Subject: Floor track for a handling robot

Hello,

We build machine-tending cells and need an 8 m floor track that carries one robot of up to 800 kg along a row of machines. We will take 60 a year. The robot needs 5.3 m of usable stroke, must cover the 3.6 m between two machines in 4 s, and must return to a taught point within 0.1 mm from either side. It works two shifts among chips and oil mist.

The aisle is 1.3 m wide and 9.5 m long. Its floor is up to 15 mm out of level and takes M16 anchors. The robot's mounting face may stand at most 320 mm above the floor. Nothing longer than 4.5 m or heavier than 1 t gets through our customers' doors.

The robot's base takes twelve M16 screws, at the corners of a 450 mm square and 50 mm from each corner along its sides, and locating pins of 16 mm on a 400 mm square. The robot brings the track's servo: 130 mm square face, 110 mm pilot, four M8 on a 145 mm circle, 22 mm shaft, 14.3 N m rated, 3,000 rpm at most, 16 N m brake. Its cabinet supplies 24 V for sensors. The cables to the robot weigh 3 kg/m and may not bend tighter than 180 mm radius.

If the robot overruns at full speed, it must stop on the track with nothing bent. One person should be able to oil everything from one place. Worn guides must be changeable on site without taking the bed apart.

The maker is a steel fabricator. Its press brake folds 2.5 m at most, and it cannot cut or grind gears.

Regards

## Design

**1. What the move asks of the drive**

At 1.4 m/s and 1.5 m/s², 3.6 m takes 3.6/1.4 + 1.4/1.5 = 3.5 s, inside the 4 s. The moving mass is 800 kg of robot plus about 300 kg of carriage, servo and chain. With an estimated 300 N of drag, the force is 1,100 × 1.5 + 300 = 1.95 kN.

The robot's weight is given, but not the tipping moment of its arm. The guides therefore need a margin.

**2. Rack, screw or belt**

- A ball screw of 45 mm root, simply supported over 7.5 m, whips at about 100 rpm. With a 40 mm lead it would have to turn at 2,100 rpm.
- A belt with 40 mm² of steel cord stretches 300 × 6,000/(40 × 200,000) = 0.2 mm at the far end under the drag alone, against a target of 0.1 mm.
- A rack is equally stiff along its whole length and can be laid in pieces. I take a bought helical rack, module 4, hardened and ground.

The pinion has 30 teeth on a 13.33 mm pitch, so one turn moves the carriage 400 mm. The pinion needs 1,950 × 0.0637 = 124 N m, and the gearbox is rated at 450 N m.

At 10:1 the servo turns at 2,100 rpm and gives about 13 N m with losses, plus a little for its own rotor, against a rating of 14.3 N m. A 5:1 ratio would need about 25 N m, and 20:1 would need 4,200 rpm.

**3. A bed that passes the door and stays low**

An 8 m bed does not pass the door, so there are two 4 m sections. Each has two S235 tubes, 150 × 150 × 8, joined by five cross tubes, 100 × 80 × 8. Beams of 278 kg, pads of 120 kg, cross tubes of 64 kg and about 63 kg of smaller pieces make roughly 0.5 t a section.

The heights add up to the robot's face: 20 under the bed + 150 beam + 17 pad + 70 bearing block − 5 seat + 28 deck = 280 mm. A 200 mm beam would put it at 330, over the limit.

Splice blocks on the outer walls join the sections. Each pair has one M20, two M12 and a 16 mm dowel, reamed once the rail seats are in line. The nearest feet stand 200 mm from the joint, which keeps its bending small. The middle rack and the longest length of each rail bridge it.

**4. Feet for an uneven floor**

There are ten feet a side, at most 900 mm apart within a section. Each foot stands on a hollow jack, M30 × 1.5, with an M16 screw through it into a floor plate. The jacks lift the bed by up to 69 mm.

The jacks between the corners matter. On corner jacks alone, half the moving weight (5.4 kN) in the middle of 3,550 mm bends a bare tube by 5,400 × 3,550³/(48 × 210,000 × 14.7 × 10⁶) = 1.6 mm. At 900 mm spacing it is about 0.03 mm.

**5. Guides that can be changed**

Two size 45 ball rails stand 850 mm apart, with three blocks on each, 420 mm apart. With the robot 175 mm off the deck's middle, the worst block carries about 2.7 kN at rest. That weight alone does not call for size 45; the rest is margin for the arm.

Cam clamps press the right rail onto a milled shoulder, and the right blocks bear on a shoulder under the deck. The left blocks have 2 mm of side room, so the two rails do not fight over the deck's position.

Each run ends in a 525 mm length that the blocks never reach in the working stroke. To change a block, the fitter props the deck, takes off the side cover, that length and the striker plate at that end, and slides the blocks out one after another. The pump stand covers two of the left block screws and the drive plate two of the right ones, so that part comes off first.

**6. A carriage with the drive on top**

Between the floor pans and the deck there are 134 mm. A gearbox of 170 mm diameter does not fit there lying down, so it stands on the deck and its pinion hangs through a 160 mm opening.

It sits on a slotted plate that two push screws move toward the rack, to set the tooth backlash to about 0.05 mm. The pinion is shrunk onto the keyed shaft, so it has no play there. The gearbox is one of 1 arcmin at most, which costs more: 5 arcmin would be 0.09 mm at the pinion, and 0.14 mm with the teeth, against a target of 0.1 mm.

The deck is S235, 940 × 1,000 × 28 mm. The robot stands 175 mm toward the far end, clear of the drive.

**7. Stopping an overrun**

Two switches trip 500 mm before the buffers, cut the drive and apply the brake. The brake gives 16 × 10/0.0637 = 2.5 kN, or 2.8 kN with drag. From 1.4 m/s, with 50 ms of delay, the carriage stops in about 455 mm.

Four polyurethane buffers take what is left. A pair absorbs an estimated 120 J, which is the loaded carriage at 0.47 m/s. At the move's 1.4 m/s it carries ½ × 1,100 × 1.4² = 1,080 J. A runaway can reach the servo's 3,000 rpm, which is 2.0 m/s and ½ × 1,100 × 2.0² = 2,200 J.

**8. Cables, oil and chips**

- **Cables:** a bought nylon chain with a 200 mm bend radius lies in a trough left of the middle. Its loop runs out through a notch in the near end plate, about 0.45 m past the bed. This saves bed length, and the aisle has room for it.
- **Oil:** a hand pump on the carriage feeds six blocks and a felt gear that wets the rack. It needs no supply to the carriage.
- **Chips:** folded covers stand over the rails' outer sides, strips cover the rack's screws, and the blocks have wipers. The middle stays open for the chain and the drive.
- **Signals:** three 24 V switches plug into one box at the far end.

**9. How each family is made at 60 a year**

- **Beams and cross tubes:** sawn; their holes are drilled and tapped in jigs.
- **Rail and rack pads:** flat bar, welded on. Each section is stress relieved, then both pads are milled in one clamping, so the two rail seats and the rack's shoulder are parallel. The end plate rises above the seats, so it is welded on afterwards.
- **Feet, gussets, splice blocks, bracket:** laser-cut plate.
- **Deck:** plasma cut, stress relieved and milled. Both block seats are cut in one set-up.
- **Covers, pans, trough:** 2 and 3 mm DC01, laser cut and folded in four lengths of just under 2 m, inside the press brake's 2.5 m.
- **Jacks, spacer, washer, felt spindle:** turned from C45.
- **Bought:** rails, blocks, racks, pinion, gearbox, chain, pump, distributors, switches, buffers and cam clamps.

**10. Order of assembly**

1. Stand both sections on their jacks, bolt them together, level them, first on the corner jacks and then on the rest, ream and dowel the joint, and lock the jacks.
2. Lay the floor pans and the trough.
3. Lay the two long lengths of each rail, slide the blocks on through the gap, and close it with the short length.
4. Set the racks with a gauge piece, then screw and dowel them. Fit the strips.
5. Fit buffers, switches and the chain's lower run.
6. Lower the deck with its flags and distributors onto the blocks, then fit the felt gear.
7. Lower the gearbox with its pinion 10 mm away from the rack, slide it into mesh and set the backlash.
8. Fit the chain bracket, the chain's free end, the pump and the covers.

**11. Check against the brief**

- 8 m track: met, 8.02 m over the end plates.
- 800 kg robot on its hole pattern: met for weight, with 2.7 kN on a block whose dynamic rating is over 70 kN. The twelve M16 and the 16 mm pin holes are placed as asked. The buyer must still give the arm's tipping moment, and it must be checked before release.
- Stroke of 5.3 m: met, 5.93 m between the overtravel switches.
- 3.6 m in 4 s: met by calculation, 3.5 s.
- 0.1 mm from either side: to be tested. The gearbox's 1 arcmin is 0.02 mm at the pinion, and with 0.05 mm in the teeth the lost motion is 0.07 mm. That leaves 0.03 mm for the gearbox's wind-up under the drag and any wider tooth backlash elsewhere along the rack, which come on top. Approaching always from one side avoids the lost motion; that repeatability is to be tested too. Before release the wind-up must be worked out from the gearbox's stiffness. If the total passes 0.1 mm, the track needs a linear scale that the robot's controller can read; the model has none.
- Aisle: met, 1.17 m wide and 8.46 m long with the chain's loop out.
- Robot face at 320 mm: met, 280 mm, or 295 mm above the lowest point of the floor.
- Floor 15 mm out of level, with M16 anchors: met, up to 69 mm of lift and 18 mm anchor holes.
- Door limits: met, 4.01 m and about 0.5 t a section.
- Servo face and 24 V: met, 130 mm face, 110 mm pilot, four M8 on 145 mm and a 22 mm clamp bore; all three switches are 24 V types.
- Cable bend of 180 mm: met, 200 mm.
- Overrun with nothing bent: missed. From 1.4 m/s the calculated stop takes 455 of the 500 mm, but leaves out the servo's rotor, which lengthens it; that is to be tested. A runaway at 2.0 m/s needs 0.1 + 2,200/2,800 = 0.89 m with the brake on, and more if a switch or the brake fails: it bends the end plate. No track may ship until each end has shock absorbers that take the runaway's 2,200 J, the rotor's energy and the servo's push, on stops that stay straight under their force. Both have to be worked out, and their length comes out of the 5.93 − 5.3 = 0.63 m of spare stroke. The model doesn't have these shock absorbers and stops yet: it still shows the polyurethane buffers.
- Oiling from one place: met, but someone must remember to pump.
- Guides changed on site: met by the layout. Blocks leave through the 525 mm gap, and a worn rail is unscrewed from above, with the side covers off and the carriage parked on that run's other long length.
- Two shifts in chips and oil mist: to be tested, since the middle is open. If chips reach the rack's teeth, a scraper must be added ahead of the pinion. The life of guides and rack has to be worked out once the arm's moment is known.

The chain also stays open. Its upper run hangs free over 3.4 m at the far end of the stroke, to be tested with the cables in. First its maker must confirm that span at 3 kg/m; if it is too long, the chain needs support rollers or a stiffer type.

design.py (build123d, millimetres) builds the pieces and their assembly, and ends with product, the parts list, where each made piece names the folder of its shop programs. Its other words: bodies: what moves as one, the first standing still; joins: how the copies of a body hold; joints: a tree, each at 0 in the pose drawn; stops: copies that meet at the end of a range; couples: gears, screws, belts and cables; cables: drawn only; order: each copy with the way it comes from, and how far; show: about six seconds of the product at work; stands: false if it is held, hung or bolted down; mounted: what a wall, door or bench holds; part_of: the larger machine; carries: the load of its use; yearly: how many are made in a year; spec: the ratings, loads, sizes and flows of such a product; tools: tool points with their payload; unit: two parts of one bought reducer or screw; tolerances: datums, sizes and fits that matter, by piece. Part 1 of 3:

FILE: design.py
"""Heavy-duty steel linear slide track: an 8 m rack-driven floor axis for a robot of up to 800 kg.

X is across the track, Y runs along it from the near end, Z is up. The axis ends at the open
motor face of its gearbox: the braked servo and its cables come with the robot.
"""
import math
from itertools import accumulate

from build123d import *


# ---------------------------------------------------------------- bed: two welded sections
SECTION, BAY = 4000, 2000
LENGTH = 2 * SECTION
WIDTH = 950
SIDES = (1, -1)
SECTION_Y = (SECTION / 2, LENGTH - SECTION / 2)
BAY_Y = [BAY / 2 + BAY * k for k in range(LENGTH // BAY)]
BED_Z = 20
BEAM, WALL, TUBE_R = 150, 8, 12  # hot-finished tube
BEAM_X = (WIDTH - BEAM) / 2
SPAN = WIDTH - 2 * BEAM
CROSS_W, CROSS_H, VENT_D = 100, 80, 6
CROSS_Y = (-1725, -860, 0, 860, 1725)  # from the middle of a section
PAN_Z = 116
END_T, END_H = 10, 265
NOTCH_X, NOTCH_W = -70, 244
FOOT_W, FOOT_L, FOOT_T = 100, 130, 15
FOOT_Y = sorted(y for near in (250, 1150, 2050, 2950, 3800) for y in (near, LENGTH - near))
GUSSET_T, GUSSET_Y = 10, 55
GUSSET = [(0, 0), (42, 0), (42, 20), (10, 80), (0, 80)]
JACK_OUT = 65  # from the beam's wall
JACK_D, JACK_PITCH, JACK_L, JACK_BORE = 30, 1.5, 104, 17
JACK_AF, JACK_HEX_L, JACK_RELIEF_D, JACK_RELIEF_L = 27, 14, 26.5, 4
JACK_THREAD_L = JACK_L - JACK_HEX_L - JACK_RELIEF_L
LOCK_D, LOCK_L = 8, FOOT_W - JACK_OUT - JACK_D / 2
SOLE_W, SOLE_L, SOLE_T = 65, 200, 18
ANCHOR_D, ANCHOR_PITCH = 18, 164  # for M16 floor anchors
SPLICE_W, SPLICE_H, SPLICE_T, SPLICE_Z = 110, 110, 23, 87
SPLICE_BOLT, SPLICE_SCREWS = (84, 0), [(94, 34), (94, -34)]
SPLICE_DOWEL, SPLICE_DOWEL_D, SPLICE_DOWEL_L = (36, 0), 16, 40
SPLICE_RIB_W, SPLICE_RIB_L = 78, 50

# ---------------------------------------------------------------- guides: size 45 ball rail and square blocks (HG 45)
RAIL_X, RAIL_W, RAIL_H, RAIL_PITCH, RAIL_SINK = 425, 45, 38, 105, 17
# A run is three lengths of so many holes, butted in pitch. The longest bridges the splice; the left run is laid from the far end, which
# staggers the joints by 1,050. The shortest lies outside the working stroke, and comes off to change a block
RAIL_RUN = {"Service rail": 5, "Guide rail": 38, "End rail": 33}
RAIL_JOINTS = [0, *accumulate(RAIL_RUN.values())]
RAIL_START = (LENGTH - RAIL_JOINTS[-1] * RAIL_PITCH) / 2
RAIL_HOLES = [RAIL_START + RAIL_PITCH * (k + 0.5) for k in range(RAIL_JOINTS[-1])]
RAIL_FLANK = [(21.5, 0), (22.5, 1), (22.5, 11), (16, 16), (16, 21), (22.5, 26), (22.5, 31), (18, 34), (17, 38)]
PAD_IN, PAD_OUT, PAD_T, SHOULDER_H = -81, 29, 17, 6  # from the rail's centre
PAD_L = (SECTION - RAIL_START) / 2
PAD_Y = [RAIL_START + PAD_L * (k + 0.5) for k in range(4)]
SEAT_Z = BED_Z + BEAM + PAD_T
SPARE_X, SPARE_Y = -53, range(-900, 901, 200)  # M6 row on the left pad, for switches and setting clamps
CLAMP_AF, CLAMP_T, CLAMP_THROW, CAM_D, CAM_SHANK = 20.6, 4.6, 1, 11, 15  # M8 cam clamp
CLAMP_X = -(RAIL_W + CLAMP_AF) / 2
CLAMP_Y = [y for k, y in enumerate(RAIL_HOLES) if k % 5 == 0 or k in RAIL_JOINTS or k + 1 in RAIL_JOINTS]
BLOCK_W, BLOCK_H, BLOCK_L, BLOCK_STEEL_L, BLOCK_GAP, BLOCK_GRID = 86, 70, 139, 97, 9.5, 60
BLOCK_Y = (-420, 0, 420)

# ---------------------------------------------------------------- rack and pinion
MODULE, HELIX, PRESSURE, BACKLASH = 4, 19.528, 20, 0.15
TOOTH_PITCH = 40 / 3
RACK_L, RACK_W, RACK_BACK = 1000, 39, 35  # RACK_BACK: pitch line to back face
RACK_X = 334  # pitch line
RACK_START = 20
RACK_ENDS = [RACK_START, *range(RACK_L // 2, LENGTH, RACK_L), LENGTH - RACK_START]  # the middle length bridges the splice
RACK_HOLE_X, RACK_BOLT_PITCH, RACK_SINK = 23, 125, 9
RACK_BOLT_Y = [RACK_BOLT_PITCH * (k + 0.5) for k in range(1, LENGTH // RACK_BOLT_PITCH - 1)]
RACK_DOWEL_Y = sorted([RACK_BOLT_PITCH, LENGTH - RACK_BOLT_PITCH, *[y + s * RACK_BOLT_PITCH for y in RACK_ENDS[1:-1] for s in SIDES]])
RACK_DOWEL_D = 8
RACK_RIB_W = 6
MESH_Z = SEAT_Z + RACK_W / 2
PINION_TEETH, PINION_W, PINION_L, PINION_HUB_D, PINION_FILLET = 30, 40, 62, 90, 2
PINION_R = PINION_TEETH * TOOTH_PITCH / math.tau
PINION_Z = MESH_Z - PINION_W / 2
SHAFT_D, KEY_W, KEY_H, KEY_L, KEY_SEAT, KEYWAY_TO = 40, 12, 8, 50, 15, 23.3  # DIN 6885, keyways P9
SHRINK = 0.03  # the pinion's N6 bore on the k6 shaft, drawn on the shaft
WASHER_D, WASHER_T, SPACER_D = 56, 8, 54
FELT_TEETH, FELT_W, FELT_Y = 18, 38, -210
FELT_R = FELT_TEETH * TOOTH_PITCH / math.tau
SPINDLE_D, AXLE_D, AXLE_L, SPINDLE_INLET = 30, 16.9, 39, 22

# ---------------------------------------------------------------- sheet metal
SHEET, SEAM = 2, 2
COVER_Z, COVER_H, COVER_LIP = 117, 203, 47
WALL_SCREW_Z = 146
COVER_SCREW_Y = (-850, 0, 850)
BEAD = 8  # room for a weld
COVER_NOTCH = (SPLICE_Z + SPLICE_H / 2 + BEAD - COVER_Z, SPLICE_T + SPLICE_RIB_L + BEAD)
PAN_LIP, PAN_PLAY, PAN_SCREW_Y = 40, 3, (-860, -430, 0, 430, 860)
TROUGH_X, TROUGH_W, TROUGH_H, TROUGH_T = -80, 216, 82, 3
TROUGH_SCREW_X, TROUGH_SCREW_Y, TROUGH_HOLE_D = 94, 20, 5
TROUGH_Z = PAN_Z + SHEET
TROUGH_HOLES = [(s * TROUGH_SCREW_X, y + e * TROUGH_SCREW_Y + BAY / 2) for y in CROSS_Y for e in SIDES for s in SIDES if y + e < 0]
STRIP_X, STRIP_W, STRIP_LIP, STRIP_EDGE = 342, 31, 30, 33
STRIP_L, STRIP_CUT, STRIP_THREAD = 1000, 26, 14  # STRIP_CUT is taken off the two end strips
STRIP_ENDS = [STRIP_CUT, *range(STRIP_L, LENGTH, STRIP_L), LENGTH - STRIP_CUT]
STRIP_Y = [(y0 + y1) / 2 for y0, y1 in zip(STRIP_ENDS, STRIP_ENDS[1:])]
STRIP_HOLES = [(RACK_HOLE_X, y) for y0, y1 in zip(STRIP_ENDS, STRIP_ENDS[1:]) for y in (y0 + STRIP_EDGE, y1 - STRIP_EDGE)]

# ---------------------------------------------------------------- carriage; places are from the middle of its deck
CARRIAGE_Y = 3250
DECK_W, DECK_L, DECK_T = 940, 1000, 28
BLOCK_SEAT, SEAT_PLAY = 5, 2  # depth of the blocks' seats, and the room beside the left blocks
SEAT_X = {1: RAIL_X - BLOCK_W / 2, -1: RAIL_X - BLOCK_W / 2 - SEAT_PLAY}
BLOCK_Z = SEAT_Z + BLOCK_H
UNDER_Z = BLOCK_Z - BLOCK_SEAT
DECK_Z = UNDER_Z + DECK_T
ROBOT_AT = (25, 175)
ROBOT_HOLES = [(225, 225), (175, 225), (225, 175)]  # M16, in each quarter
ROBOT_PIN_GRID, ROBOT_PIN_D = 400, 16  # H7; the robot's base takes a round and a diamond pin on one diagonal
OIL_HOLE_X, OIL_HOLE_Y, OIL_HOLE_D = 402, 200, 14
DRIVE_AT = (RACK_X - PINION_R, -370)
DRIVE_W, DRIVE_L, DRIVE_T, DRIVE_OPENING = 250, 200, 15, 160
DRIVE_SCREWS = [(s * 110, y) for s in SIDES for y in (-70, 0, 70)]
SLOT_W, SLOT_RUN = 11, 6
PUSH_W, PUSH_L, PUSH_H, PUSH_GAP = 24, 90, 24, 4
PUSH_AT = (DRIVE_AT[0] - (DRIVE_W + PUSH_W) / 2 - PUSH_GAP, DRIVE_AT[1] - 45)
PUSH_SCREW_L, PUSH_SCREW_Y, PUSH_SCREW_Z, PUSH_FIX_Y = 35, 33, 9, 13
BUFFER_X, BUFFER_Z, BUFFER_D, BUFFER_L, BUFFER_FLOOR = 442, 258, 40, 30, 6
STRIKER_W, STRIKER_H, STRIKER_T, STRIKER_PITCH, STRIKER_DROP = 56, 48, 6, 28, 12
STOP_GAP = DECK_L / 2 + STRIKER_T + BUFFER_L
TRAVEL = (STOP_GAP - CARRIAGE_Y, LENGTH - STOP_GAP - CARRIAGE_Y)

# ---------------------------------------------------------------- gearbox; heights are from its flange face
GEARBOX_Z = DECK_Z + DRIVE_T
FLANGE, FLANGE_T, FLANGE_PCD, PILOT_D, PILOT_L = 160, 16, 195, 130, 12
CASE_D, RING_D, NECK_D, ADAPTER = 166, 170, 124, 130
RING_Z, LID_Z, NECK_Z, ADAPTER_Z, MOTOR_Z = 58, 122, 138, 206, 251
MOTOR_PILOT, MOTOR_PCD, MOTOR_SHAFT = 110, 145, 22  # servo motor, 130 frame
GEAR_MODULE, SUN_TEETH, PLANET_TEETH, GEAR_SHIFT, GEAR_PLAY = 1.25, 12, 48, 0.35, 0.1
RING_TEETH = SUN_TEETH + 2 * PLANET_TEETH
RATIO = 1 + RING_TEETH / SUN_TEETH
ORBIT = GEAR_MODULE * (SUN_TEETH + PLANET_TEETH) / 2
GEAR_Z, GEAR_W, PLANET_PIN = 77, 26, 20
SHAFT_END, SHAFT_SHOULDER, JOURNAL_D, BEARING_D, BEARING_W = -107, -30, 50, 80, 20
BEARING_Z = (18, 34)  # the shoulder between the two cups
SPACER_L = GEARBOX_Z + SHAFT_SHOULDER - PINION_Z - PINION_L

# ---------------------------------------------------------------- drag chain 45 x 150, R200, and its bracket
LINK_PITCH, LINK_H, LINK_INSIDE, CHEEK_T, LINK_PIN = 70, 64, 150, 7, 20
BAR_W, BAR_T, BAR_RIB_PITCH, LATCH_X = 30, 9, 16, 65
LOWER_LINKS, LOOP_Y = 97, 1135
LINK_ANGLES = [170 - 20 * k for k in range(9)] + [0.75] * 21 + [0]  # loop, then upper run
CHAIN_Z = TROUGH_Z + TROUGH_T + LINK_H / 2
PINS = [(0, 0)]  # Y and Z from the foot of the loop
for slope in map(math.radians, LINK_ANGLES):
    PINS.append((PINS[-1][0] + LINK_PITCH * math.cos(slope), PINS[-1][1] + LINK_PITCH * math.sin(slope)))
END_LINK_L, END_LINK_T = 75, 6
END_LINK_HOLES = [(x, 55) for x in (-42, 0, 42)]
FIXED_PIN_Y, MOVING_PIN_Y = LOOP_Y + LOWER_LINKS * LINK_PITCH, LOOP_Y + PINS[-1][0]
SHELF_Z = CHAIN_Z + PINS[-1][1] - LINK_H / 2
POST_W, POST_T, SHELF_L, RIB_X, RIB_L, RIB_H = 190, 8, 128, 62, 100, 185
POST_Y = CARRIAGE_Y - DECK_L / 2
POST_H = round(SHELF_Z - POST_T - DECK_Z, 2)
BASE_W, BASE_L, BASE_GRID = 220, 90, (194, 44)
BASE_AT = (TROUGH_X, POST_T + (BASE_L - DECK_L) / 2)

# ---------------------------------------------------------------- oil and switches
PUMP_AT = (-425, -405)
STAND_W, STAND_L, STAND_H, STAND_T = 95, 140, 200, 6
STAND_SCREWS = [(75, -45), (75, 45)]
PUMP_Z, PUMP_PITCH, PUMP_W, PUMP_L = 172, 116, 85, 96
MANIFOLD, MANIFOLD_L, MANIFOLD_PITCH, OUTLET_Y = 16, 84, 70, (-22.5, -7.5, 7.5, 22.5)
TOP_MANIFOLD, LOW_MANIFOLD = (-236, -410), (290, 0)  # the lower two
SWITCH_L, SWITCH_W, SWITCH_HOLES = 28, 17, [(-22, -5), (-22, 5)]
SWITCH_PLATE_T, SWITCH_SLOT_X, SWITCH_SLOT_Y, SWITCH_SET = 6, -24, 25, 4  # the slots set the gap to the flag
SWITCH_SLOTS = [(SWITCH_SLOT_X, s * SWITCH_SLOT_Y) for s in SIDES]
HOME_AT = (-RAIL_X - SPARE_X - SWITCH_SLOT_X, PAD_Y[-1] + SPARE_Y[5] + SWITCH_SLOT_Y)
OVERRUN = 500  # from an overtravel switch to the buffers
FLAG_W, FLAG_T, FLAG_GAP, FLAG_HOLE_X, FLAG_EDGE = 36, 3, 4, 22, 12  # the switches are sure to 6.5
HOME_FLAG_L, HOME_FLAG_H = 60, 56
LIMIT_FLAG_L, LIMIT_FLAG_H = OVERRUN + 50, 128  # it still covers the switch when the buffers are squeezed
LIMIT_X = -245
HOME_FLAG_AT, LIMIT_FLAG_AT = (HOME_AT[0] + FLAG_GAP, 300), (LIMIT_X - FLAG_GAP - FLAG_T, -50)
LIMITS_Y = [LENGTH / 2 + LIMIT_FLAG_AT[1] + end * (LENGTH / 2 - STOP_GAP - OVERRUN + LIMIT_FLAG_L / 2) for end in (-1, 1)]
LEAD_D, CLIP_Z, LIMIT_LEAD_X, HOME_LEAD_X = 4, 3.5, -197, -275
GROMMET_T, FITTING_L = 1.5, 14
BOX_AT, BOX_W, BOX_L, BOX_H, BOX_PITCH = (-212, 7850), 32, 100, 22, 86
BED_EARTH, DECK_EARTH = (-RAIL_X - SPARE_X, PAD_Y[-1] + SPARE_Y[-1]), (TROUGH_X, -375)  # on bare spots

CLEAR = {4: 4.5, 5: 5.5, 6: 6.6, 8: 9, 10: 11, 12: 13.5, 20: 22}
PITCH = {3: 0.5, 4: 0.7, 5: 0.8, 6: 1, 8: 1.25, 10: 1.5, 12: 1.75, 16: 2}
SINK_D = {4: 9, 6: 13.4}  # ISO 10642
M6_WASHER_T = 1.6
CLINCH_D = {4: 5.4, 5: 6.4, 6: 8.7}  # holes for self-clinching nuts
UP = (Align.CENTER, Align.CENTER, Align.MIN)
DOWN = (Align.CENTER, Align.CENTER, Align.MAX)


# ================================================================ sketches and features that pieces share
def grid(dx, dy):
    return [(sx * dx / 2, sy * dy / 2) for sx in SIDES for sy in SIDES]


def around(centre, spots):
    return [(centre[0] + x, centre[1] + y) for x, y in spots]


def on_circle(pcd):
    return grid(pcd / math.sqrt(2), pcd / math.sqrt(2))


def through(spots, d):
    """Holes along Z through the part that is being built."""
    with Locations(*spots):
        Hole(d / 2)


def barrel(d, z0, z1, mode=Mode.ADD):
    with Locations((0, 0, z0)):
        Cylinder(d / 2, z1 - z0, align=UP, mode=mode)


def turned(profile):
    """Half section (radius, z) for a revolve about Z."""
    with BuildSketch(Plane.XZ) as section:
        Polygon(*profile, align=None)
    return section.sketch


def blind_hole(d, depth, drill, drilled, lead_in=0):
    """The room of a tapped or reamed hole that goes down from z = 0 and ends in the drill's point."""
    mouth = [(d / 2 + lead_in, 0), (d / 2, -lead_in)] if lead_in else [(d / 2, 0)]
    point = drilled + drill / 2 * math.tan(math.radians(20))
    with BuildPart() as room:
        revolve(turned([(0, 0), *mouth, (d / 2, -depth), (drill / 2, -depth), (drill / 2, -drilled), (0, -point)]), Axis.Z)
    return room.part


def tube_section(w, h, plane):
    with BuildSketch(plane) as section:
        RectangleRounded(w, h, TUBE_R)
        RectangleRounded(w - 2 * WALL, h - 2 * WALL, TUBE_R - WALL, mode=Mode.SUBTRACT)
    return section.sketch


def folded_section(width, first, second, t=SHEET):
    """Sheet on z = 0 from x = 0 to width, with a flange of that height (or none) at each edge; inner radius t."""
    with BuildSketch(Plane.XZ) as section:
        Rectangle(width, t, align=Align.MIN)
        for x, height in ((0, first), (width - t, second)):
            if height:
                with Locations((x, 0)):
                    Rectangle(t, height, align=Align.MIN)
        for outer, inner, height in ((0, t, first), (width, width - t, second)):
            if height:
                fillet(section.vertices().sort_by_distance((inner, t, 0))[0], t)
                fillet(section.vertices().sort_by_distance((outer, 0, 0))[0], 2 * t)
    return section.sketch


def rail_section(play=0):
    with BuildSketch(Plane.XZ) as section:
        Polygon(*RAIL_FLANK, *[(-x, z) for x, z in reversed(RAIL_FLANK)], align=None)
        if play:
            offset(amount=play, kind=Kind.INTERSECTION)
    return section.sketch


def gear_section(module, teeth, z=0, turn=0, helix=0, shift=0, backlash=GEAR_PLAY, tip=1, root=1.25):
    """Involute teeth across the axis at height z; one tooth points along the angle turn."""
    lean = math.cos(math.radians(helix))
    pitch_r = module * teeth / 2 / lean
    pressure = math.atan(math.tan(math.radians(PRESSURE)) / lean)
    base_r, tip_r, root_r = pitch_r * math.cos(pressure), pitch_r + (tip + shift) * module, pitch_r - (root - shift) * module
    half = math.pi / 2 / teeth + (shift * module * math.tan(pressure) - backlash / 2) / pitch_r + math.tan(pressure) - pressure
    start_r = max(base_r, root_r)
    radii = [start_r + (tip_r - start_r) * f for f in (0, 0.15, 0.4, 0.7, 1)]

    def spot(r, tooth, flank):
        roll = math.acos(min(base_r / r, 1))
        angle = math.radians(turn) + tooth * math.tau / teeth + flank * (half - math.tan(roll) + roll)
        return r * math.cos(angle), r * math.sin(angle)

    edges = []
    for k in range(teeth):
        for flank in SIDES:
            edges.append(Edge.make_spline([Vector(spot(r, k, flank)) for r in radii]))
            if start_r > root_r:
                edges.append(Edge.make_line(spot(root_r, k, flank), spot(start_r, k, flank)))
        edges.append(Edge.make_line(spot(tip_r, k, -1), spot(tip_r, k, 1)))
        edges.append(Edge.make_line(spot(root_r, k, 1), spot(root_r, k + 1, -1)))
    return Face(Wire.combine(edges)[0]).moved(Pos(0, 0, z))


def helical_teeth(teeth, width, backlash):
    """Left-hand teeth for the rack, from z = 0; at half width one gap points along +X."""
    twist = math.degrees(width * math.tan(math.radians(HELIX)) / (teeth * TOOTH_PITCH / math.tau))
    section = gear_section(MODULE, teeth, turn=twist / 2 + 180 / teeth, helix=HELIX, backlash=backlash)
    return Solid.extrude_linear_with_rotation(section, (0, 0, 0), (0, 0, width), -twist)


# ================================================================ bed
def make_side_beam():
    """+X is the outer wall. M5 holes take the covers outside and, on the left beams, the floor pans inside."""
    with BuildPart() as beam:
        extrude(tube_section(BEAM, BEAM, Plane.XZ), amount=SECTION / 2, both=True)
        for side, row in ((1, COVER_SCREW_Y), (-1, PAN_SCREW_Y)):
            with Locations(*[(side * (BEAM - WALL) / 2, e * BAY / 2 + y, WALL_SCREW_Z - BED_Z - BEAM / 2) for e in SIDES for y in row]):
                Cylinder(5 / 2, 2 * WALL, rotation=(0, 90, 0), mode=Mode.SUBTRACT)
    return beam.part


def make_cross_member():
    """The hole underneath vents the tube while it is welded and stress relieved."""
    with BuildPart() as member:
        extrude(tube_section(CROSS_W, CROSS_H, Plane.YZ), amount=SPAN / 2, both=True)
        with Locations((TROUGH_X, 0, CROSS_H / 2)), GridLocations(2 * TROUGH_SCREW_X, 2 * TROUGH_SCREW_Y, 2, 2):
            Hole(4 / 2, 2 * WALL)
        barrel(VENT_D, -CROSS_H / 2, 0, Mode.SUBTRACT)
    return member.part


def on_pad(bay, x, row):
    """The holes of a row along the track that fall on the pad of that bay."""
    return [(x, y - PAD_Y[bay]) for y in row if abs(y - PAD_Y[bay]) < PAD_L / 2]


def pad(bay, rack):
    """Rail seat with its shoulder, about the rail's centre; the rack side has a second shoulder and the clamps.
    A section's pad is two lengths of bar, butted and milled as one."""
    # The drills run on through the beam's top wall
    rack_x = RACK_X - RAIL_X
    ribs = [(RAIL_W / 2, PAD_OUT - RAIL_W / 2)] + [(rack_x + RACK_BACK, RACK_RIB_W)] * rack
    with BuildPart() as flat:
        with BuildSketch(Plane.XZ):
            with Locations((PAD_IN, 0)):
                Rectangle(PAD_OUT - PAD_IN, PAD_T, align=Align.MIN)
            for x, w in ribs:
                with Locations((x, PAD_T)):
                    Rectangle(w, SHOULDER_H, align=Align.MIN)
        extrude(amount=PAD_L / 2, both=True)
        through(on_pad(bay, 0, RAIL_HOLES), 12)
        if rack:
            through(on_pad(bay, rack_x + RACK_HOLE_X, RACK_BOLT_Y), 8)
            through(on_pad(bay, rack_x + RACK_HOLE_X, RACK_DOWEL_Y), RACK_DOWEL_D)
            through(on_pad(bay, CLAMP_X, CLAMP_Y), 8)
        else:
            through([(SPARE_X, y) for y in SPARE_Y], 6)
            if bay % 2:  # the home switch's second screw
                through([(SPARE_X, PAD_Y[-1] - HOME_AT[1] - SWITCH_SLOT_Y)], 6)
    return flat.part


def make_rack_pad_a():
    return pad(0, True)


def make_rack_pad_b():
    return pad(1, True)


def make_rack_pad_c():
    return pad(2, True)


def make_rack_pad_d():
    return pad(3, True)


def make_rail_pad_a():
    return pad(0, False)


def make_rail_pad_b():
    return pad(1, False)


def make_end_plate():
    """The notch lets the chain's loop run out past the bed."""
    with BuildPart() as plate:
        with BuildSketch() as outline:
            Rectangle(WIDTH, END_H, align=(Align.CENTER, Align.MIN))
            with Locations((NOTCH_X, PAN_Z - BED_Z)):
                Rectangle(NOTCH_W, END_H, align=(Align.CENTER, Align.MIN), mode=Mode.SUBTRACT)
            fillet(outline.vertices(), 3)
        extrude(amount=END_T)
        through([(s * BUFFER_X, BUFFER_Z - BED_Z) for s in SIDES], 8)
    return plate.part


def make_foot():
    with BuildPart() as foot:
        with BuildSketch() as outline:
            Rectangle(FOOT_W, FOOT_L, align=(Align.MIN, Align.CENTER))
            fillet(outline.vertices().group_by(Axis.X)[-1], 3)
        extrude(amount=FOOT_T)
        through([(JACK_OUT, 0)], JACK_D)
        with Locations((JACK_OUT, 0, FOOT_T / 2)):  # for the jack's lock screw
            Cylinder(LOCK_D / 2, FOOT_W, rotation=(0, 90, 0), align=UP, mode=Mode.SUBTRACT)
    return foot.part


def make_gusset():
    with BuildPart() as gusset:
        with BuildSketch():
            Polygon(*GUSSET, align=None)
        extrude(amount=GUSSET_T)
    return gusset.part


def make_splice_block():
    """Welded to the beam over its whole height; z = 0 is the joint face."""
    with BuildPart() as block:
        with BuildSketch() as outline:
            Rectangle(SPLICE_W, SPLICE_H, align=(Align.MIN, Align.CENTER))
            fillet(outline.vertices().group_by(Axis.X)[-1], 8)
        extrude(amount=-SPLICE_T)
        through([SPLICE_BOLT], CLEAR[20])
        through(SPLICE_SCREWS, CLEAR[12])
        through([SPLICE_DOWEL], SPLICE_DOWEL_D)
    return block.part


def make_splice_rib():
    """Braces a splice block at its top or bottom edge, next to the beam's corner."""
    with BuildPart() as rib:
        with BuildSketch():
            Polygon((0, 0), (SPLICE_RIB_W, 0), (SPLICE_RIB_W, 8), (8, SPLICE_RIB_L), (0, SPLICE_RIB_L), align=None)
        extrude(amount=GUSSET_T)
    return rib.part


def make_jack_screw():
    """Hollow levelling screw; the M16 through it pulls it onto the floor plate."""
    r, bore, relief, neck = JACK_D / 2, JACK_BORE / 2, JACK_RELIEF_D / 2, JACK_L - JACK_HEX_L
    with BuildPart() as jack:
        revolve(turned([(bore, 0), (r - 1.5, 0), (r, 1.5), (r, JACK_THREAD_L), (relief, JACK_THREAD_L), (relief, neck), (r, neck), (r, JACK_L), (bore, JACK_L)]), Axis.Z)
        with BuildSketch(Plane.XY.offset(neck)):
            Circle(JACK_D)
            RegularPolygon(JACK_AF / 2, 6, major_radius=False, mode=Mode.SUBTRACT)
        extrude(amount=JACK_HEX_L, mode=Mode.SUBTRACT)
    return jack.part


def make_jack_lock_screw():
    """Its brass pad presses the levelled jack into the flanks of the foot's thread, which leaves no play either way"""
    with BuildPart() as screw:
        barrel(LOCK_D, 1.5 - LOCK_L, 0)
        barrel(5, -LOCK_L, 0)
        with BuildSketch():
            RegularPolygon(2, 6, major_radius=False)
        extrude(amount=-4, mode=Mode.SUBTRACT)
    return screw.part


def make_floor_plate():
    with BuildPart() as plate:
        with BuildSketch():
            RectangleRounded(SOLE_W, SOLE_L, 5)
        extrude(amount=SOLE_T)
        through([(0, s * ANCHOR_PITCH / 2) for s in SIDES], ANCHOR_D)
        through([(0, 0)], 16)
    return plate.part


# ================================================================ guides, rack, buffers
def rail_length(holes):
    """From y = 0; both ends lie half a pitch from a hole."""
    with BuildPart() as rail:
        extrude(rail_section(), amount=holes * RAIL_PITCH, dir=(0, 1, 0))
        with Locations(*[(0, (k + 0.5) * RAIL_PITCH, RAIL_H) for k in range(holes)]):
            CounterBoreHole(7, 10, RAIL_SINK)
    return rail.part


def make_service_rail():
    return rail_length(RAIL_RUN["Service rail"])


def make_guide_rail():
    return rail_length(RAIL_RUN["Guide rail"])


def make_end_rail():
    return rail_length(RAIL_RUN["End rail"])


def make_guide_block():
    """Steel body, end caps with wipers, and an oil inlet at +Y"""
    with BuildPart() as block:
        with Locations((0, 0, BLOCK_GAP)):
            Box(BLOCK_W, BLOCK_STEEL_L, BLOCK_H - BLOCK_GAP, align=UP)
            Box(BLOCK_W - 2, BLOCK_L - 8, BLOCK_H - BLOCK_GAP - 2, align=UP)
            Box(BLOCK_W - 6, BLOCK_L, BLOCK_H - BLOCK_GAP - 5, align=UP)
        with Locations((0, BLOCK_L / 2, BLOCK_H - 14)):
            Cylinder(5, 20, rotation=(90, 0, 0))
        extrude(rail_section(0.04), amount=BLOCK_L, both=True, mode=Mode.SUBTRACT)
        with Locations((0, 0, BLOCK_H)), GridLocations(BLOCK_GRID, BLOCK_GRID, 2, 2):
            Hole(6, 17)
    return block.part


def make_rail_clamp():
    """Brass hexagon that rides on the cam of its screw"""
    with BuildPart() as clamp:
        with BuildSketch():
            RegularPolygon(CLAMP_AF / 2, 6, major_radius=False, rotation=30)
        extrude(amount=CLAMP_T)
        with Locations((0, 0, CLAMP_T)):
            CounterBoreHole(CAM_D / 2, CAM_D / 2 + 1.5, 1.5)
    return clamp.part


def make_rail_clamp_screw():
    """Its head is off centre: a turn of the key drives the hexagon at the datum rail, and that onto its shoulder"""
    with BuildPart() as screw:
        barrel(8, -CAM_SHANK, 1)
        with Locations((0, -CLAMP_THROW)):
            barrel(CAM_D - 0.04, 0.5, CLAMP_T)
            barrel(CAM_D + 2.5, CLAMP_T - 1.5, CLAMP_T)
        with BuildSketch(Plane.XY.offset(CLAMP_T)):
            RegularPolygon(2.5, 6, major_radius=False)
        extrude(amount=-3.5, mode=Mode.SUBTRACT)
    return screw.part


def rack_length(y0, y1):
    """About its pitch line at half height, teeth toward -X; the ends follow the helix."""
    flank = math.tan(math.radians(PRESSURE)) / math.cos(math.radians(HELIX))
    tooth = [(x, s * (TOOTH_PITCH / 4 + x * flank)) for x, s in ((1.25 * MODULE, -1), (-MODULE, -1), (-MODULE, 1), (1.25 * MODULE, 1))]
    teeth = [(x, y0 + (k + 0.5) * TOOTH_PITCH + y) for k in range(round((y1 - y0) / TOOTH_PITCH)) for x, y in tooth]
    slant = Vector(0, -math.tan(math.radians(HELIX)), 1) * RACK_W
    with BuildPart() as bar:
        with BuildSketch(Plane(-slant / 2)):
            Polygon((RACK_BACK, y0), (RACK_BACK, y1), (1.25 * MODULE, y1), *reversed(teeth), (1.25 * MODULE, y0), align=None)
        extrude(amount=slant.length, dir=slant.normalized())
        with Locations((0, 0, RACK_W / 2)):
            with Locations(*[(RACK_HOLE_X, y) for y in RACK_BOLT_Y if y0 < y < y1]):
                CounterBoreHole(5, 7.5, RACK_SINK)
            with Locations(*[(x, y) for x, y in STRIP_HOLES if y0 < y < y1]):
                Hole(3, STRIP_THREAD)
        through([(RACK_HOLE_X, y) for y in RACK_DOWEL_Y if y0 < y < y1], RACK_DOWEL_D)
    return bar.part


def make_rack():
    """The whole run: nine lengths, butted in pitch."""
    return Compound([rack_length(y0, y1) for y0, y1 in zip(RACK_ENDS, RACK_ENDS[1:])])


def make_buffer():
    """The screw's low head lies 19 under its face."""
    with BuildPart() as buffer:
        Cylinder(BUFFER_D / 2, BUFFER_L, align=UP)
        fillet(buffer.edges().sort_by(Axis.Z)[-1], 4)
        with Locations((0, 0, BUFFER_L)):
            CounterBoreHole(CLEAR[8] / 2, 7.5, BUFFER_L - BUFFER_FLOOR)
    return buffer.part


# ================================================================ sheet metal
def side_cover(notched=0):
    """notched: the end, -1 or 1, that is cut away round a splice block."""
    with BuildPart() as cover:
        extrude(folded_section(COVER_H, 0, COVER_LIP), amount=(BAY - SEAM) / 2, both=True)
        through([(WALL_SCREW_Z - COVER_Z, y) for y in COVER_SCREW_Y], 6.5)
        if notched:
            with Locations((0, notched * BAY / 2)):
                Box(2 * COVER_NOTCH[0], 2 * COVER_NOTCH[1], 4 * SHEET, mode=Mode.SUBTRACT)
    return cover.part


def make_side_cover():
    return side_cover()


def make_splice_cover_a():
    return side_cover(1)


def make_splice_cover_b():
    return side_cover(-1)


def floor_pan(hand):
    """Screwed to the left beam, with play to the right one. It has the holes for an overtravel switch's nuts;
    the second of a section also those for the distribution box and the chain's end."""
    switch_y = LIMITS_Y[0] - BAY_Y[0] if hand > 0 else LIMITS_Y[-1] - BAY_Y[-1]
    with BuildPart() as pan:
        extrude(folded_section(SPAN - PAN_PLAY, PAN_LIP, PAN_LIP), amount=(BAY - SEAM) / 2, both=True)
        with Locations(*[(0, y, WALL_SCREW_Z - PAN_Z) for y in PAN_SCREW_Y]):
            Cylinder(6.5 / 2, 4 * SHEET, rotation=(0, 90, 0), mode=Mode.SUBTRACT)
        with Locations((SPAN / 2, 0)):
            through([(TROUGH_X + x, hand * y) for x, y in TROUGH_HOLES], 7)
            through([(LIMIT_X - x, switch_y - y) for x, y in SWITCH_SLOTS], CLINCH_D[6])
            if hand < 0:
                through([(BOX_AT[0], BOX_AT[1] - BAY_Y[-1] + s * BOX_PITCH / 2) for s in SIDES], CLINCH_D[4])
                through(around((TROUGH_X, FIXED_PIN_Y - BAY_Y[-1]), END_LINK_HOLES), CLINCH_D[5])
    return pan.part


def make_floor_pan_a():
    return floor_pan(1)


def make_floor_pan_b():
    return floor_pan(-1)


def trough(anchor):
    """Its screws lie flush, so the chain finds a smooth floor from wall to wall."""
    with BuildPart() as channel:
        extrude(folded_section(TROUGH_W, TROUGH_H, TROUGH_H, TROUGH_T), amount=(BAY - SEAM) / 2, both=True)
        with Locations((TROUGH_W / 2, 0, TROUGH_T)):
            with Locations(*TROUGH_HOLES):
                CounterSinkHole(TROUGH_HOLE_D / 2, SINK_D[4] / 2, counter_sink_angle=90)
            if anchor:
                through([(x, BAY_Y[-1] - FIXED_PIN_Y - y) for x, y in END_LINK_HOLES], 7)
    return channel.part


def make_trough():
    return trough(False)


def make_anchor_trough():
    return trough(True)


def rack_strip(length):
    with BuildPart() as strip:
        extrude(folded_section(STRIP_W, 0, STRIP_LIP), amount=(length - SEAM) / 2, both=True)
        through([(RACK_X + RACK_HOLE_X - STRIP_X, s * (length / 2 - STRIP_EDGE)) for s in SIDES], 7)
    return strip.part


def make_rack_strip():
    return rack_strip(STRIP_L)


def make_end_rack_strip():
    return rack_strip(STRIP_L - STRIP_CUT)


# ================================================================ carriage
BLOCK_SCREWS = [spot for s in SIDES for y in BLOCK_Y for spot in around((s * RAIL_X, y), grid(BLOCK_GRID, BLOCK_GRID))]
FELT_AT = (RACK_X - FELT_R, FELT_Y)
MANIFOLDS = [TOP_MANIFOLD, *[(s * LOW_MANIFOLD[0], LOW_MANIFOLD[1]) for s in SIDES]]
MANIFOLD_SCREWS = [(x, y + s * MANIFOLD_PITCH / 2) for x, y in MANIFOLDS for s in SIDES]
FLAG_HOLES = {length: [(FLAG_HOLE_X, k * (FLAG_EDGE - length / 2)) for k in row] for length, row in ((HOME_FLAG_L, SIDES), (LIMIT_FLAG_L, (1, 0, -1)))}
FLAG_SCREWS = around(HOME_FLAG_AT, FLAG_HOLES[HOME_FLAG_L]) + around(LIMIT_FLAG_AT, FLAG_HOLES[LIMIT_FLAG_L])
STRIKER_SCREWS = [(s * BUFFER_X + k * STRIKER_PITCH / 2, end) for end in (-1, 1) for s in SIDES for k in SIDES]
ROBOT_SCREWS = [spot for x, y in ROBOT_HOLES for spot in around(ROBOT_AT, grid(2 * x, 2 * y))]
ROBOT_PINS = around(ROBOT_AT, grid(ROBOT_PIN_GRID, ROBOT_PIN_GRID))
OIL_HOLES = grid(2 * OIL_HOLE_X, 2 * OIL_HOLE_Y)
DRIVE_ROWS = {s: around(DRIVE_AT, [(x, y) for x, y in DRIVE_SCREWS if s * x > 0]) for s in SIDES}
DECK_THREADS = {16: ROBOT_SCREWS, 10: DRIVE_ROWS[-1], 6: [*around(PUMP_AT, STAND_SCREWS), DECK_EARTH],
                8: around(BASE_AT, grid(*BASE_GRID)) + around(PUSH_AT, [(0, s * PUSH_FIX_Y) for s in SIDES])}
BLIND_THREAD, BLIND_DRILLED = {5: 13, 6: 13, 10: 15.5}, {5: 17, 6: 17, 10: 18.5}
DECK_BLIND = {10: [Plane((*spot, DECK_T)) for spot in DRIVE_ROWS[1]],  # they end above the right blocks' seat and shoulder
              6: [Plane((x, end * DECK_L / 2, DECK_T - STRIKER_DROP), z_dir=(0, end, 0)) for x, end in STRIKER_SCREWS],
              5: [Plane((*spot, DECK_T)) for spot in MANIFOLD_SCREWS[:2]] + [Plane((*spot, 0), z_dir=(0, 0, -1)) for spot in FLAG_SCREWS + MANIFOLD_SCREWS[2:]]}
SPINDLE_SEAT_D = SPINDLE_D + 1


def make_carriage_plate():
    """Both rows of blocks lie on seats in one plane; the right row also bears on the shoulder of its seat."""
    blind = {d: blind_hole(d, BLIND_THREAD[d], d - PITCH[d], BLIND_DRILLED[d]) for d in DECK_BLIND}
    with BuildPart() as deck:
        with BuildSketch():
            Rectangle(DECK_W, DECK_L)
            with Locations(DRIVE_AT):
                Circle(DRIVE_OPENING / 2, mode=Mode.SUBTRACT)
        extrude(amount=DECK_T)
        for side, x in SEAT_X.items():
            seat = [(x - 1, 0), (x, 1), (x, BLOCK_SEAT), (DECK_W / 2, BLOCK_SEAT), (DECK_W / 2, 0)]
            with BuildSketch(Plane.XZ):
                Polygon(*[(side * u, z) for u, z in seat], align=None)
            extrude(amount=DECK_L / 2, both=True, mode=Mode.SUBTRACT)
        with Locations(FELT_AT):
            barrel(SPINDLE_SEAT_D, 0, BLOCK_SEAT, Mode.SUBTRACT)
        with Locations((0, 0, DECK_T)):
            with Locations(*BLOCK_SCREWS):
                CounterBoreHole(CLEAR[12] / 2, 10, 13)
            with Locations(FELT_AT):
                CounterBoreHole(CLEAR[8] / 2, 7.5, 9)
            with Locations(*ROBOT_PINS):
                CounterSinkHole(ROBOT_PIN_D / 2, ROBOT_PIN_D / 2 + 0.5, counter_sink_angle=90)
        through(OIL_HOLES, OIL_HOLE_D)
        for d, spots in DECK_THREADS.items():
            through(spots, d)
        for d, mouths in DECK_BLIND.items():
            with Locations(*mouths):
                add(blind[d], mode=Mode.SUBTRACT)
    return deck.part


def make_striker():
    with BuildPart() as striker:
        with BuildSketch(), Locations((0, STRIKER_DROP - STRIKER_H / 2)):
            RectangleRounded(STRIKER_W, STRIKER_H, 3)
        extrude(amount=STRIKER_T)
        with Locations(*[(s * STRIKER_PITCH / 2, 0, STRIKER_T) for s in SIDES]):
            CounterSinkHole(CLEAR[6] / 2, SINK_D[6] / 2, counter_sink_angle=90)
    return striker.part


def make_drive_plate():
    """Carries the gearbox by its pilot; the slots let it slide toward the rack, from the 0.15 of backlash that is drawn to about 0.05."""
    with BuildPart() as plate:
        with BuildSketch():
            RectangleRounded(DRIVE_W, DRIVE_L, 4)
            Circle(PILOT_D / 2, mode=Mode.SUBTRACT)
            with Locations(*DRIVE_SCREWS):
                SlotCenterToCenter(SLOT_RUN, SLOT_W, mode=Mode.SUBTRACT)
        extrude(amount=DRIVE_T)
        chamfer(plate.edges().group_by(Axis.Z)[-1].sort_by(SortBy.LENGTH)[-1], 1)
        through(on_circle(FLANGE_PCD), 10)
    return plate.part


def make_push_block():
    with BuildPart() as block:
        Box(PUSH_W, PUSH_L, PUSH_H, align=UP)
        with Locations(*[(0, s * PUSH_FIX_Y, PUSH_H) for s in SIDES]):
            CounterBoreHole(CLEAR[8] / 2, 7.5, 9)
        with Locations(*[(0, s * PUSH_SCREW_Y, PUSH_SCREW_Z) for s in SIDES]):
            Cylinder(4, PUSH_W, rotation=(0, 90, 0), mode=Mode.SUBTRACT)
    return block.part


def make_pinion():
    """The rack's ground mate. It is warmed to 150 C and shrunk on: the fit alone carries 450 N m, so the key never works to and fro."""
    teeth = helical_teeth(PINION_TEETH, PINION_W, BACKLASH)
    hub, bore = PINION_HUB_D / 2, SHAFT_D / 2
    with BuildPart() as pinion:
        add(teeth)
        revolve(turned([(0, PINION_W), (hub, PINION_W), (hub, PINION_L - 1), (hub - 1, PINION_L), (0, PINION_L)]), Axis.Z)
        fillet(pinion.edges().filter_by(GeomType.CIRCLE).sort_by(Axis.Z)[0], PINION_FILLET)
        revolve(turned([(0, 0), (bore + 1, 0), (bore, 1), (bore, PINION_L - 1), (bore + 1, PINION_L), (0, PINION_L)]), Axis.Z, mode=Mode.SUBTRACT)
        Box(KEYWAY_TO, KEY_W, PINION_L, align=(Align.MIN, Align.CENTER, Align.MIN), mode=Mode.SUBTRACT)
    return pinion.part


def collar(d, bore, length):
    with BuildPart() as ring:
        Cylinder(d / 2, length, align=UP)
        chamfer(ring.edges().filter_by(GeomType.CIRCLE), 0.5)
        Hole(bore / 2)
    return ring.part


def make_pinion_spacer():
    return collar(SPACER_D, SHAFT_D + 0.5, SPACER_L)


def make_pinion_washer():
    return collar(WASHER_D, CLEAR[12], WASHER_T)


def make_key():
    with BuildPart() as key:
        with BuildSketch(Plane.YZ):
            SlotOverall(KEY_L, KEY_W, rotation=90)
        extrude(amount=KEY_H)
    return key.part


SPINDLE_L = BLOCK_Z - MESH_Z + AXLE_L / 2
SPINDLE_THREAD, SPINDLE_DRILLED, OIL_WAY_D, OIL_PORT_D = 14, 17, 5, 4
INLET_Z, INLET_THREAD = SPINDLE_L - SPINDLE_INLET - 2, 9


def make_felt_spindle():
    """Oil enters at the side, runs down the axle and leaves into the felt; the end screw and its thread lock seal the way"""
    top_hole = blind_hole(8, SPINDLE_THREAD, 6.8, SPINDLE_DRILLED)
    oil_way = blind_hole(6, SPINDLE_THREAD, OIL_WAY_D, SPINDLE_L - SPINDLE_INLET + 1)
    r, axle = SPINDLE_D / 2, AXLE_D / 2
    inlet = blind_hole(6, INLET_THREAD, OIL_WAY_D, r - 1)
    with BuildPart() as spindle:
        revolve(turned([(0, 0), (axle - 1, 0), (axle, 1), (axle, AXLE_L), (r, AXLE_L), (r, SPINDLE_L - 0.5), (r - 0.5, SPINDLE_L), (0, SPINDLE_L)]), Axis.Z)
        with Locations((0, 0, SPINDLE_L)):
            add(top_hole, mode=Mode.SUBTRACT)
        add(oil_way, rotation=(180, 0, 0), mode=Mode.SUBTRACT)
        with Locations(Plane((0, r, INLET_Z), z_dir=(0, 1, 0))):
            add(inlet, mode=Mode.SUBTRACT)
        with Locations((0, r / 2, AXLE_L / 2)):
            Cylinder(OIL_PORT_D / 2, r, rotation=(90, 0, 0), mode=Mode.SUBTRACT)
    return spindle.part


def make_felt_gear():
    teeth = helical_teeth(FELT_TEETH, FELT_W, 2 * BACKLASH)
    with BuildPart() as gear:
        add(teeth)
        Hole(17 / 2)
    return gear.part


# ================================================================ planetary gearbox (bought)
def make_gearbox_housing():
    with BuildPart() as housing:
        with BuildSketch():
            RectangleRounded(FLANGE, FLANGE, 10)
        extrude(amount=FLANGE_T)
        barrel(CASE_D, FLANGE_T, RING_Z)
        revolve(turned([(0, 0), (0, -PILOT_L), (PILOT_D / 2 - 1, -PILOT_L), (PILOT_D / 2 - 0.02, 1 - PILOT_L), (PILOT_D / 2 - 0.02, 0)]), Axis.Z)
        Hole(BEARING_D / 2 - 4)
        barrel(BEARING_D, -PILOT_L, BEARING_Z[0], Mode.SUBTRACT)
        barrel(BEARING_D, BEARING_Z[1], RING_Z, Mode.SUBTRACT)
        through(on_circle(FLANGE_PCD), CLEAR[10])
    return housing.part


def make_gearbox_ring_gear():
    gaps = gear_section(GEAR_MODULE, RING_TEETH, RING_Z, 180 / RING_TEETH, shift=-GEAR_SHIFT, backlash=-GEAR_PLAY, tip=1.25, root=0.85)
    with BuildPart() as ring:
        barrel(RING_D, RING_Z, LID_Z)
        extrude(gaps, amount=LID_Z - RING_Z, dir=(0, 0, 1), mode=Mode.SUBTRACT)
    return ring.part


def make_gearbox_motor_adapter():
    with BuildPart() as adapter:
        barrel(CASE_D, LID_Z, NECK_Z)
        chamfer(adapter.edges().sort_by(Axis.Z)[-1], 2)
        barrel(NECK_D, NECK_Z, ADAPTER_Z)
        with BuildSketch(Plane.XY.offset(ADAPTER_Z)):
            RectangleRounded(ADAPTER, ADAPTER, 10)
        extrude(amount=MOTOR_Z - ADAPTER_Z)
        with BuildSketch(Plane.XY.offset(NECK_Z)), PolarLocations(73, 4, 45):  # heads of the case screws
            Circle(6.5)
            RegularPolygon(3, 6, major_radius=False, mode=Mode.SUBTRACT)
        extrude(amount=8)
        Hole(30)
        barrel(68, LID_Z, LID_Z + 15, Mode.SUBTRACT)
        barrel(76, LID_Z + 25, MOTOR_Z, Mode.SUBTRACT)
        barrel(MOTOR_PILOT, MOTOR_Z - 7, MOTOR_Z, Mode.SUBTRACT)
        with Locations((0, 0, MOTOR_Z)), Locations(*on_circle(MOTOR_PCD)):
            Hole(4, 20)
        with Locations((20, ADAPTER / 2, ADAPTER_Z + 16)):  # way in for the key to the clamp screw
            Cylinder(7, ADAPTER, rotation=(90, 0, 0), mode=Mode.SUBTRACT)
    return adapter.part


def make_gearbox_output_shaft():
    """Shaft and planet carrier in one."""
    with BuildPart() as shaft:
        barrel(SHAFT_D + SHRINK, SHAFT_END, SHAFT_SHOULDER)
        chamfer(shaft.edges().sort_by(Axis.Z)[0], 1)
        barrel(JOURNAL_D, SHAFT_SHOULDER, BEARING_Z[1] + BEARING_W)
        barrel(JOURNAL_D + 8, BEARING_Z[1] + BEARING_W, GEAR_Z - 14)
        barrel(116, GEAR_Z - 14, GEAR_Z - 0.2)
        barrel(116, GEAR_Z + GEAR_W + 0.2, GEAR_Z + GEAR_W + 10)
        with BuildSketch(Plane.XY.offset(GEAR_Z - 1)):
            with PolarLocations(ORBIT, 3):
                Circle(PLANET_PIN / 2 - 0.03)
            with PolarLocations(48, 3, 60):
                Circle(8)
        extrude(amount=GEAR_W + 2)
        barrel(30, GEAR_Z, LID_Z, Mode.SUBTRACT)
        barrel(12, SHAFT_END, SHAFT_END + 28, Mode.SUBTRACT)
        with BuildSketch(Plane.YZ.offset(KEY_SEAT)), Locations((0, PINION_Z + PINION_L / 2 - GEARBOX_Z)):
            SlotOverall(KEY_L, KEY_W, rotation=90)
        extrude(amount=KEY_H, mode=Mode.SUBTRACT)
    return shaft.part


def make_gearbox_planet():
    with BuildPart() as planet:
        extrude(gear_section(GEAR_MODULE, PLANET_TEETH, turn=180 / PLANET_TEETH, shift=-GEAR_SHIFT), amount=GEAR_W, dir=(0, 0, 1))
        Hole(PLANET_PIN / 2)
    return planet.part


def make_gearbox_input_shaft():
    """Sun gear and slit clamp hub for the motor's shaft."""
    top = MOTOR_Z - 14
    with BuildPart() as shaft:
        extrude(gear_section(GEAR_MODULE, SUN_TEETH, GEAR_Z + 1, shift=GEAR_SHIFT), amount=GEAR_W, dir=(0, 0, 1))
        barrel(20, GEAR_Z + GEAR_W + 1, LID_Z - 4)
        barrel(46, LID_Z - 4, LID_Z)
        barrel(40, LID_Z, ADAPTER_Z)
        barrel(56, ADAPTER_Z, top)
        barrel(MOTOR_SHAFT, top - 55, top, Mode.SUBTRACT)
        with Locations((20, 0, top)):
            Box(24, 2, 40, align=DOWN, mode=Mode.SUBTRACT)
        with Locations((20, 0, ADAPTER_Z + 16)):  # clamp screw
            Cylinder(4, 20, rotation=(90, 0, 0))
            with Locations((0, 17, 0)):
                Cylinder(6.5, 12, rotation=(90, 0, 0))
    return shaft.part


def make_output_bearing_cup():
    """Taper roller bearing 32010; z = 0 lies on the housing's shoulder."""
    with BuildPart() as cup:
        revolve(turned([(34, 0), (BEARING_D / 2, 0), (BEARING_D / 2, 16), (38, 16)]), Axis.Z)
    return cup.part


def make_output_bearing_cone():
    with BuildPart() as cone:
        revolve(turned([(JOURNAL_D / 2, 0), (28, 0), (32, 17), (34, 17), (34, BEARING_W), (JOURNAL_D / 2, BEARING_W)]), Axis.Z)
        with Locations((0, 0, 9)), PolarLocations(32.6, 16):
            Cylinder(3.5, 12, rotation=(0, 14, 0))
    return cone.part


def make_input_bearing_outer_ring():
    """Ball bearing 6008."""
    with BuildPart() as ring:
        Cylinder(34, 15)
        Hole(29.5)
        Torus(27, 4.04, mode=Mode.SUBTRACT)
    return ring.part


def make_input_bearing_inner_ring():
    with BuildPart() as ring:
        Cylinder(24.5, 15)
        Torus(27, 4)  # the row of balls
        Hole(20)
    return ring.part


def shaft_seal(bore, outside):
    r, rim = bore / 2 - 0.2, outside / 2  # the lip is stretched over the shaft
    with BuildPart() as seal:
        revolve(turned([(r + 1, 0), (rim, 0), (rim, 9), (rim - 2, 9), (rim - 2, 2), (r + 3, 2), (r + 2, 8), (r, 7)]), Axis.Z)
    return seal.part


def make_output_seal():
    return shaft_seal(JOURNAL_D, BEARING_D)


def make_input_seal():
    return shaft_seal(40, 60)

# ================================================================ drag chain (bought) and its bracket
def chain_link():
    """From its pin along +Y: outer cheeks at this pin, inner cheeks at the next, two ribbed crossbars with a slot at each latch."""
    inner, outer = Plane.YZ.offset(LINK_INSIDE / 2), Plane.YZ.offset(LINK_INSIDE / 2 + CHEEK_T)
    with BuildPart() as link:
        for plane, eye, relief in ((inner, LINK_PITCH, 0), (outer, 0, LINK_PITCH)):
            with BuildSketch(plane):
                Rectangle(LINK_PITCH, LINK_H, align=(Align.MIN, Align.CENTER))
                with Locations((eye, 0)):
                    Circle(LINK_H / 2)
                    Circle(LINK_PIN / 2, mode=Mode.SUBTRACT)
                with Locations((relief, 0)):
                    Circle(LINK_H / 2 + 1, mode=Mode.SUBTRACT)
            extrude(amount=CHEEK_T)
        mirror(about=Plane.YZ)
        with Locations(*[(0, LINK_PITCH / 2, s * (LINK_H / 2 - 5)) for s in SIDES]):
            Box(LINK_INSIDE, BAR_W, BAR_T)
        with BuildSketch(*[Plane((0, LINK_PITCH / 2, s * LINK_H / 2), (1, 0, 0), (0, 0, s)) for s in SIDES]):
            with GridLocations(BAR_RIB_PITCH, 0, 6, 1):
                Polygon((-13, -12), (-3, -12), (13, 12), (3, 12), align=None)
        extrude(amount=-3, mode=Mode.SUBTRACT)
        with Locations(*[(s * LATCH_X, LINK_PITCH / 2) for s in SIDES]):
            Box(4, 12, LINK_H, mode=Mode.SUBTRACT)
    return link.part


def end_link(inside):
    """Cheeks at that inner width, and a floor with the fixing holes."""
    with BuildPart() as link:
        with BuildSketch(Plane.YZ.offset(inside / 2)):
            Rectangle(END_LINK_L, LINK_H, align=(Align.MIN, Align.CENTER))
            Circle(LINK_H / 2)
            Circle(LINK_PIN / 2, mode=Mode.SUBTRACT)
        extrude(amount=CHEEK_T)
        mirror(about=Plane.YZ)
        with Locations((0, END_LINK_L - 19, -LINK_H / 2)):
            Box(inside, 38, END_LINK_T, align=UP)
        with Locations((0, END_LINK_L - 5, LINK_H / 2 - 5)):
            Box(inside, 10, 9)
        through(END_LINK_HOLES, 6)
    return link.part


def make_drag_chain_lower_run():
    link = chain_link()
    links = [Location((0, (k + 1) * LINK_PITCH, 0), (180, 0, 0)) * link for k in range(LOWER_LINKS)]
    return Compound(links)


def make_drag_chain_upper_run():
    link = chain_link()
    links = [Location((0, y, z), (angle, 0, 0)) * link for (y, z), angle in zip(PINS, LINK_ANGLES)]
    return Compound(links)


def make_drag_chain_fixed_end():
    return end_link(LINK_INSIDE)


def make_drag_chain_moving_end():
    return end_link(LINK_INSIDE + 2 * CHEEK_T)


def make_drag_chain_pins():
    """The yellow pivot pins of loop and upper run."""
    with BuildPart() as pins:
        with Locations(*[(s * (LINK_INSIDE / 2 + CHEEK_T), y, z) for y, z in PINS[1:] for s in SIDES]):
            Cylinder(LINK_PIN / 2, 2 * CHEEK_T + 1, rotation=(0, 90, 0))
    return pins.part


def make_bracket_post():
    with BuildPart() as post:
        Box(POST_W, POST_H, POST_T, align=(Align.CENTER, Align.MIN, Align.MIN))
    return post.part


def make_bracket_base():
    with BuildPart() as base:
        with BuildSketch():
            RectangleRounded(BASE_W, BASE_L, 4)
        extrude(amount=POST_T)
        through(grid(*BASE_GRID), CLEAR[8])
    return base.part


def make_bracket_shelf():
    """From the post's back face toward the loop."""
    with BuildPart() as shelf:
        Box(POST_W, SHELF_L, POST_T, align=(Align.CENTER, Align.MAX, Align.MIN))
        through(around((0, MOVING_PIN_Y - POST_Y - POST_T), END_LINK_HOLES), 5)
    return shelf.part


def make_bracket_rib():
    with BuildPart() as rib:
        with BuildSketch():
            Polygon((0, 0), (0, -RIB_H), (8, -RIB_H), (RIB_L, -8), (RIB_L, 0), align=None)
        extrude(amount=POST_T)
    return rib.part


# ================================================================ oil and switches
def make_pump_stand():
    with BuildPart() as stand:
        extrude(folded_section(STAND_W, STAND_H, 0, STAND_T), amount=STAND_L / 2, both=True)
        through(STAND_SCREWS, CLEAR[6])
        with Locations(*[(0, s * PUMP_PITCH / 2, PUMP_Z) for s in SIDES]):
            Cylinder(3, 4 * STAND_T, rotation=(0, 90, 0), mode=Mode.SUBTRACT)
    return stand.part


def make_oil_pump():
    """Hand pump: head with its fixing ears on x = 0, plunger knob, gauge and outlet."""
    back = (Align.MIN, Align.CENTER, Align.CENTER)
    with BuildPart() as pump:
        Box(PUMP_W, PUMP_L, 52, align=back)
        fillet(pump.edges().filter_by(Axis.X), 4)
        Box(6, PUMP_PITCH + 16, 24, align=back)
        with Locations(*[(0, s * PUMP_PITCH / 2, 0) for s in SIDES]):
            Cylinder(CLEAR[6] / 2, 20, rotation=(0, 90, 0), mode=Mode.SUBTRACT)
        with Locations((PUMP_W / 2, 15, 0)):
            barrel(12, 26, 34)
            barrel(34, 34, 42)
        with Locations((PUMP_W / 2, -28, 0)):  # filler cap
            barrel(26, 26, 32)
        with Locations((PUMP_W / 2 + 4, -PUMP_L / 2, -6)):
            Cylinder(15, 8, rotation=(90, 0, 0))
        with BuildSketch(Plane.XY.offset(-26)), Locations((PUMP_W / 2, 0)):  # spigot for the tank
            RectangleRounded(PUMP_W - 11, PUMP_L - 15, 7.5)
        extrude(amount=-10)
        with Locations((PUMP_W / 2, 15, 0)):  # barrel and suction strainer
            barrel(20, -120, -36)
        with Locations((PUMP_W, -30, -10)):
            Cylinder(5, 20, rotation=(0, 90, 0))
    return pump.part


def make_oil_tank():
    """Clear, so that the level is seen"""
    with BuildPart() as tank:
        with BuildSketch():
            RectangleRounded(PUMP_W - 6, PUMP_L - 10, 10)
        extrude(amount=-105)
        offset(amount=-2.5, openings=tank.faces().sort_by(Axis.Z)[-1])
    return tank.part


def oil_block(outlets):
    """Inlet at -Y, outlets at +X."""
    with BuildPart() as manifold:
        Box(MANIFOLD, MANIFOLD_L, MANIFOLD, align=UP)
        with BuildSketch(Plane.YZ), Locations(*[(y, MANIFOLD / 2) for y in outlets]):
            RegularPolygon(5, 6, major_radius=False)
        extrude(amount=24)
        with BuildSketch(Plane.XZ), Locations((0, MANIFOLD / 2)):
            RegularPolygon(5, 6, major_radius=False)
        extrude(amount=MANIFOLD_L / 2 + 10)
        through([(0, s * MANIFOLD_PITCH / 2) for s in SIDES], CLEAR[5])
    return manifold.part


def make_oil_junction():
    return oil_block(OUTLET_Y[2:])


def make_right_oil_distributor():
    return oil_block(OUTLET_Y)


def make_left_oil_distributor():
    return oil_block(OUTLET_Y[1:])


def make_oil_fitting():
    """Straight compression fitting; its taper thread seals in the port"""
    with BuildPart() as fitting:
        with BuildSketch():
            RegularPolygon(5, 6, major_radius=False)
        extrude(amount=FITTING_L)
        barrel(6, -6.5, 0)
        Hole(2.5 / 2)
    return fitting.part
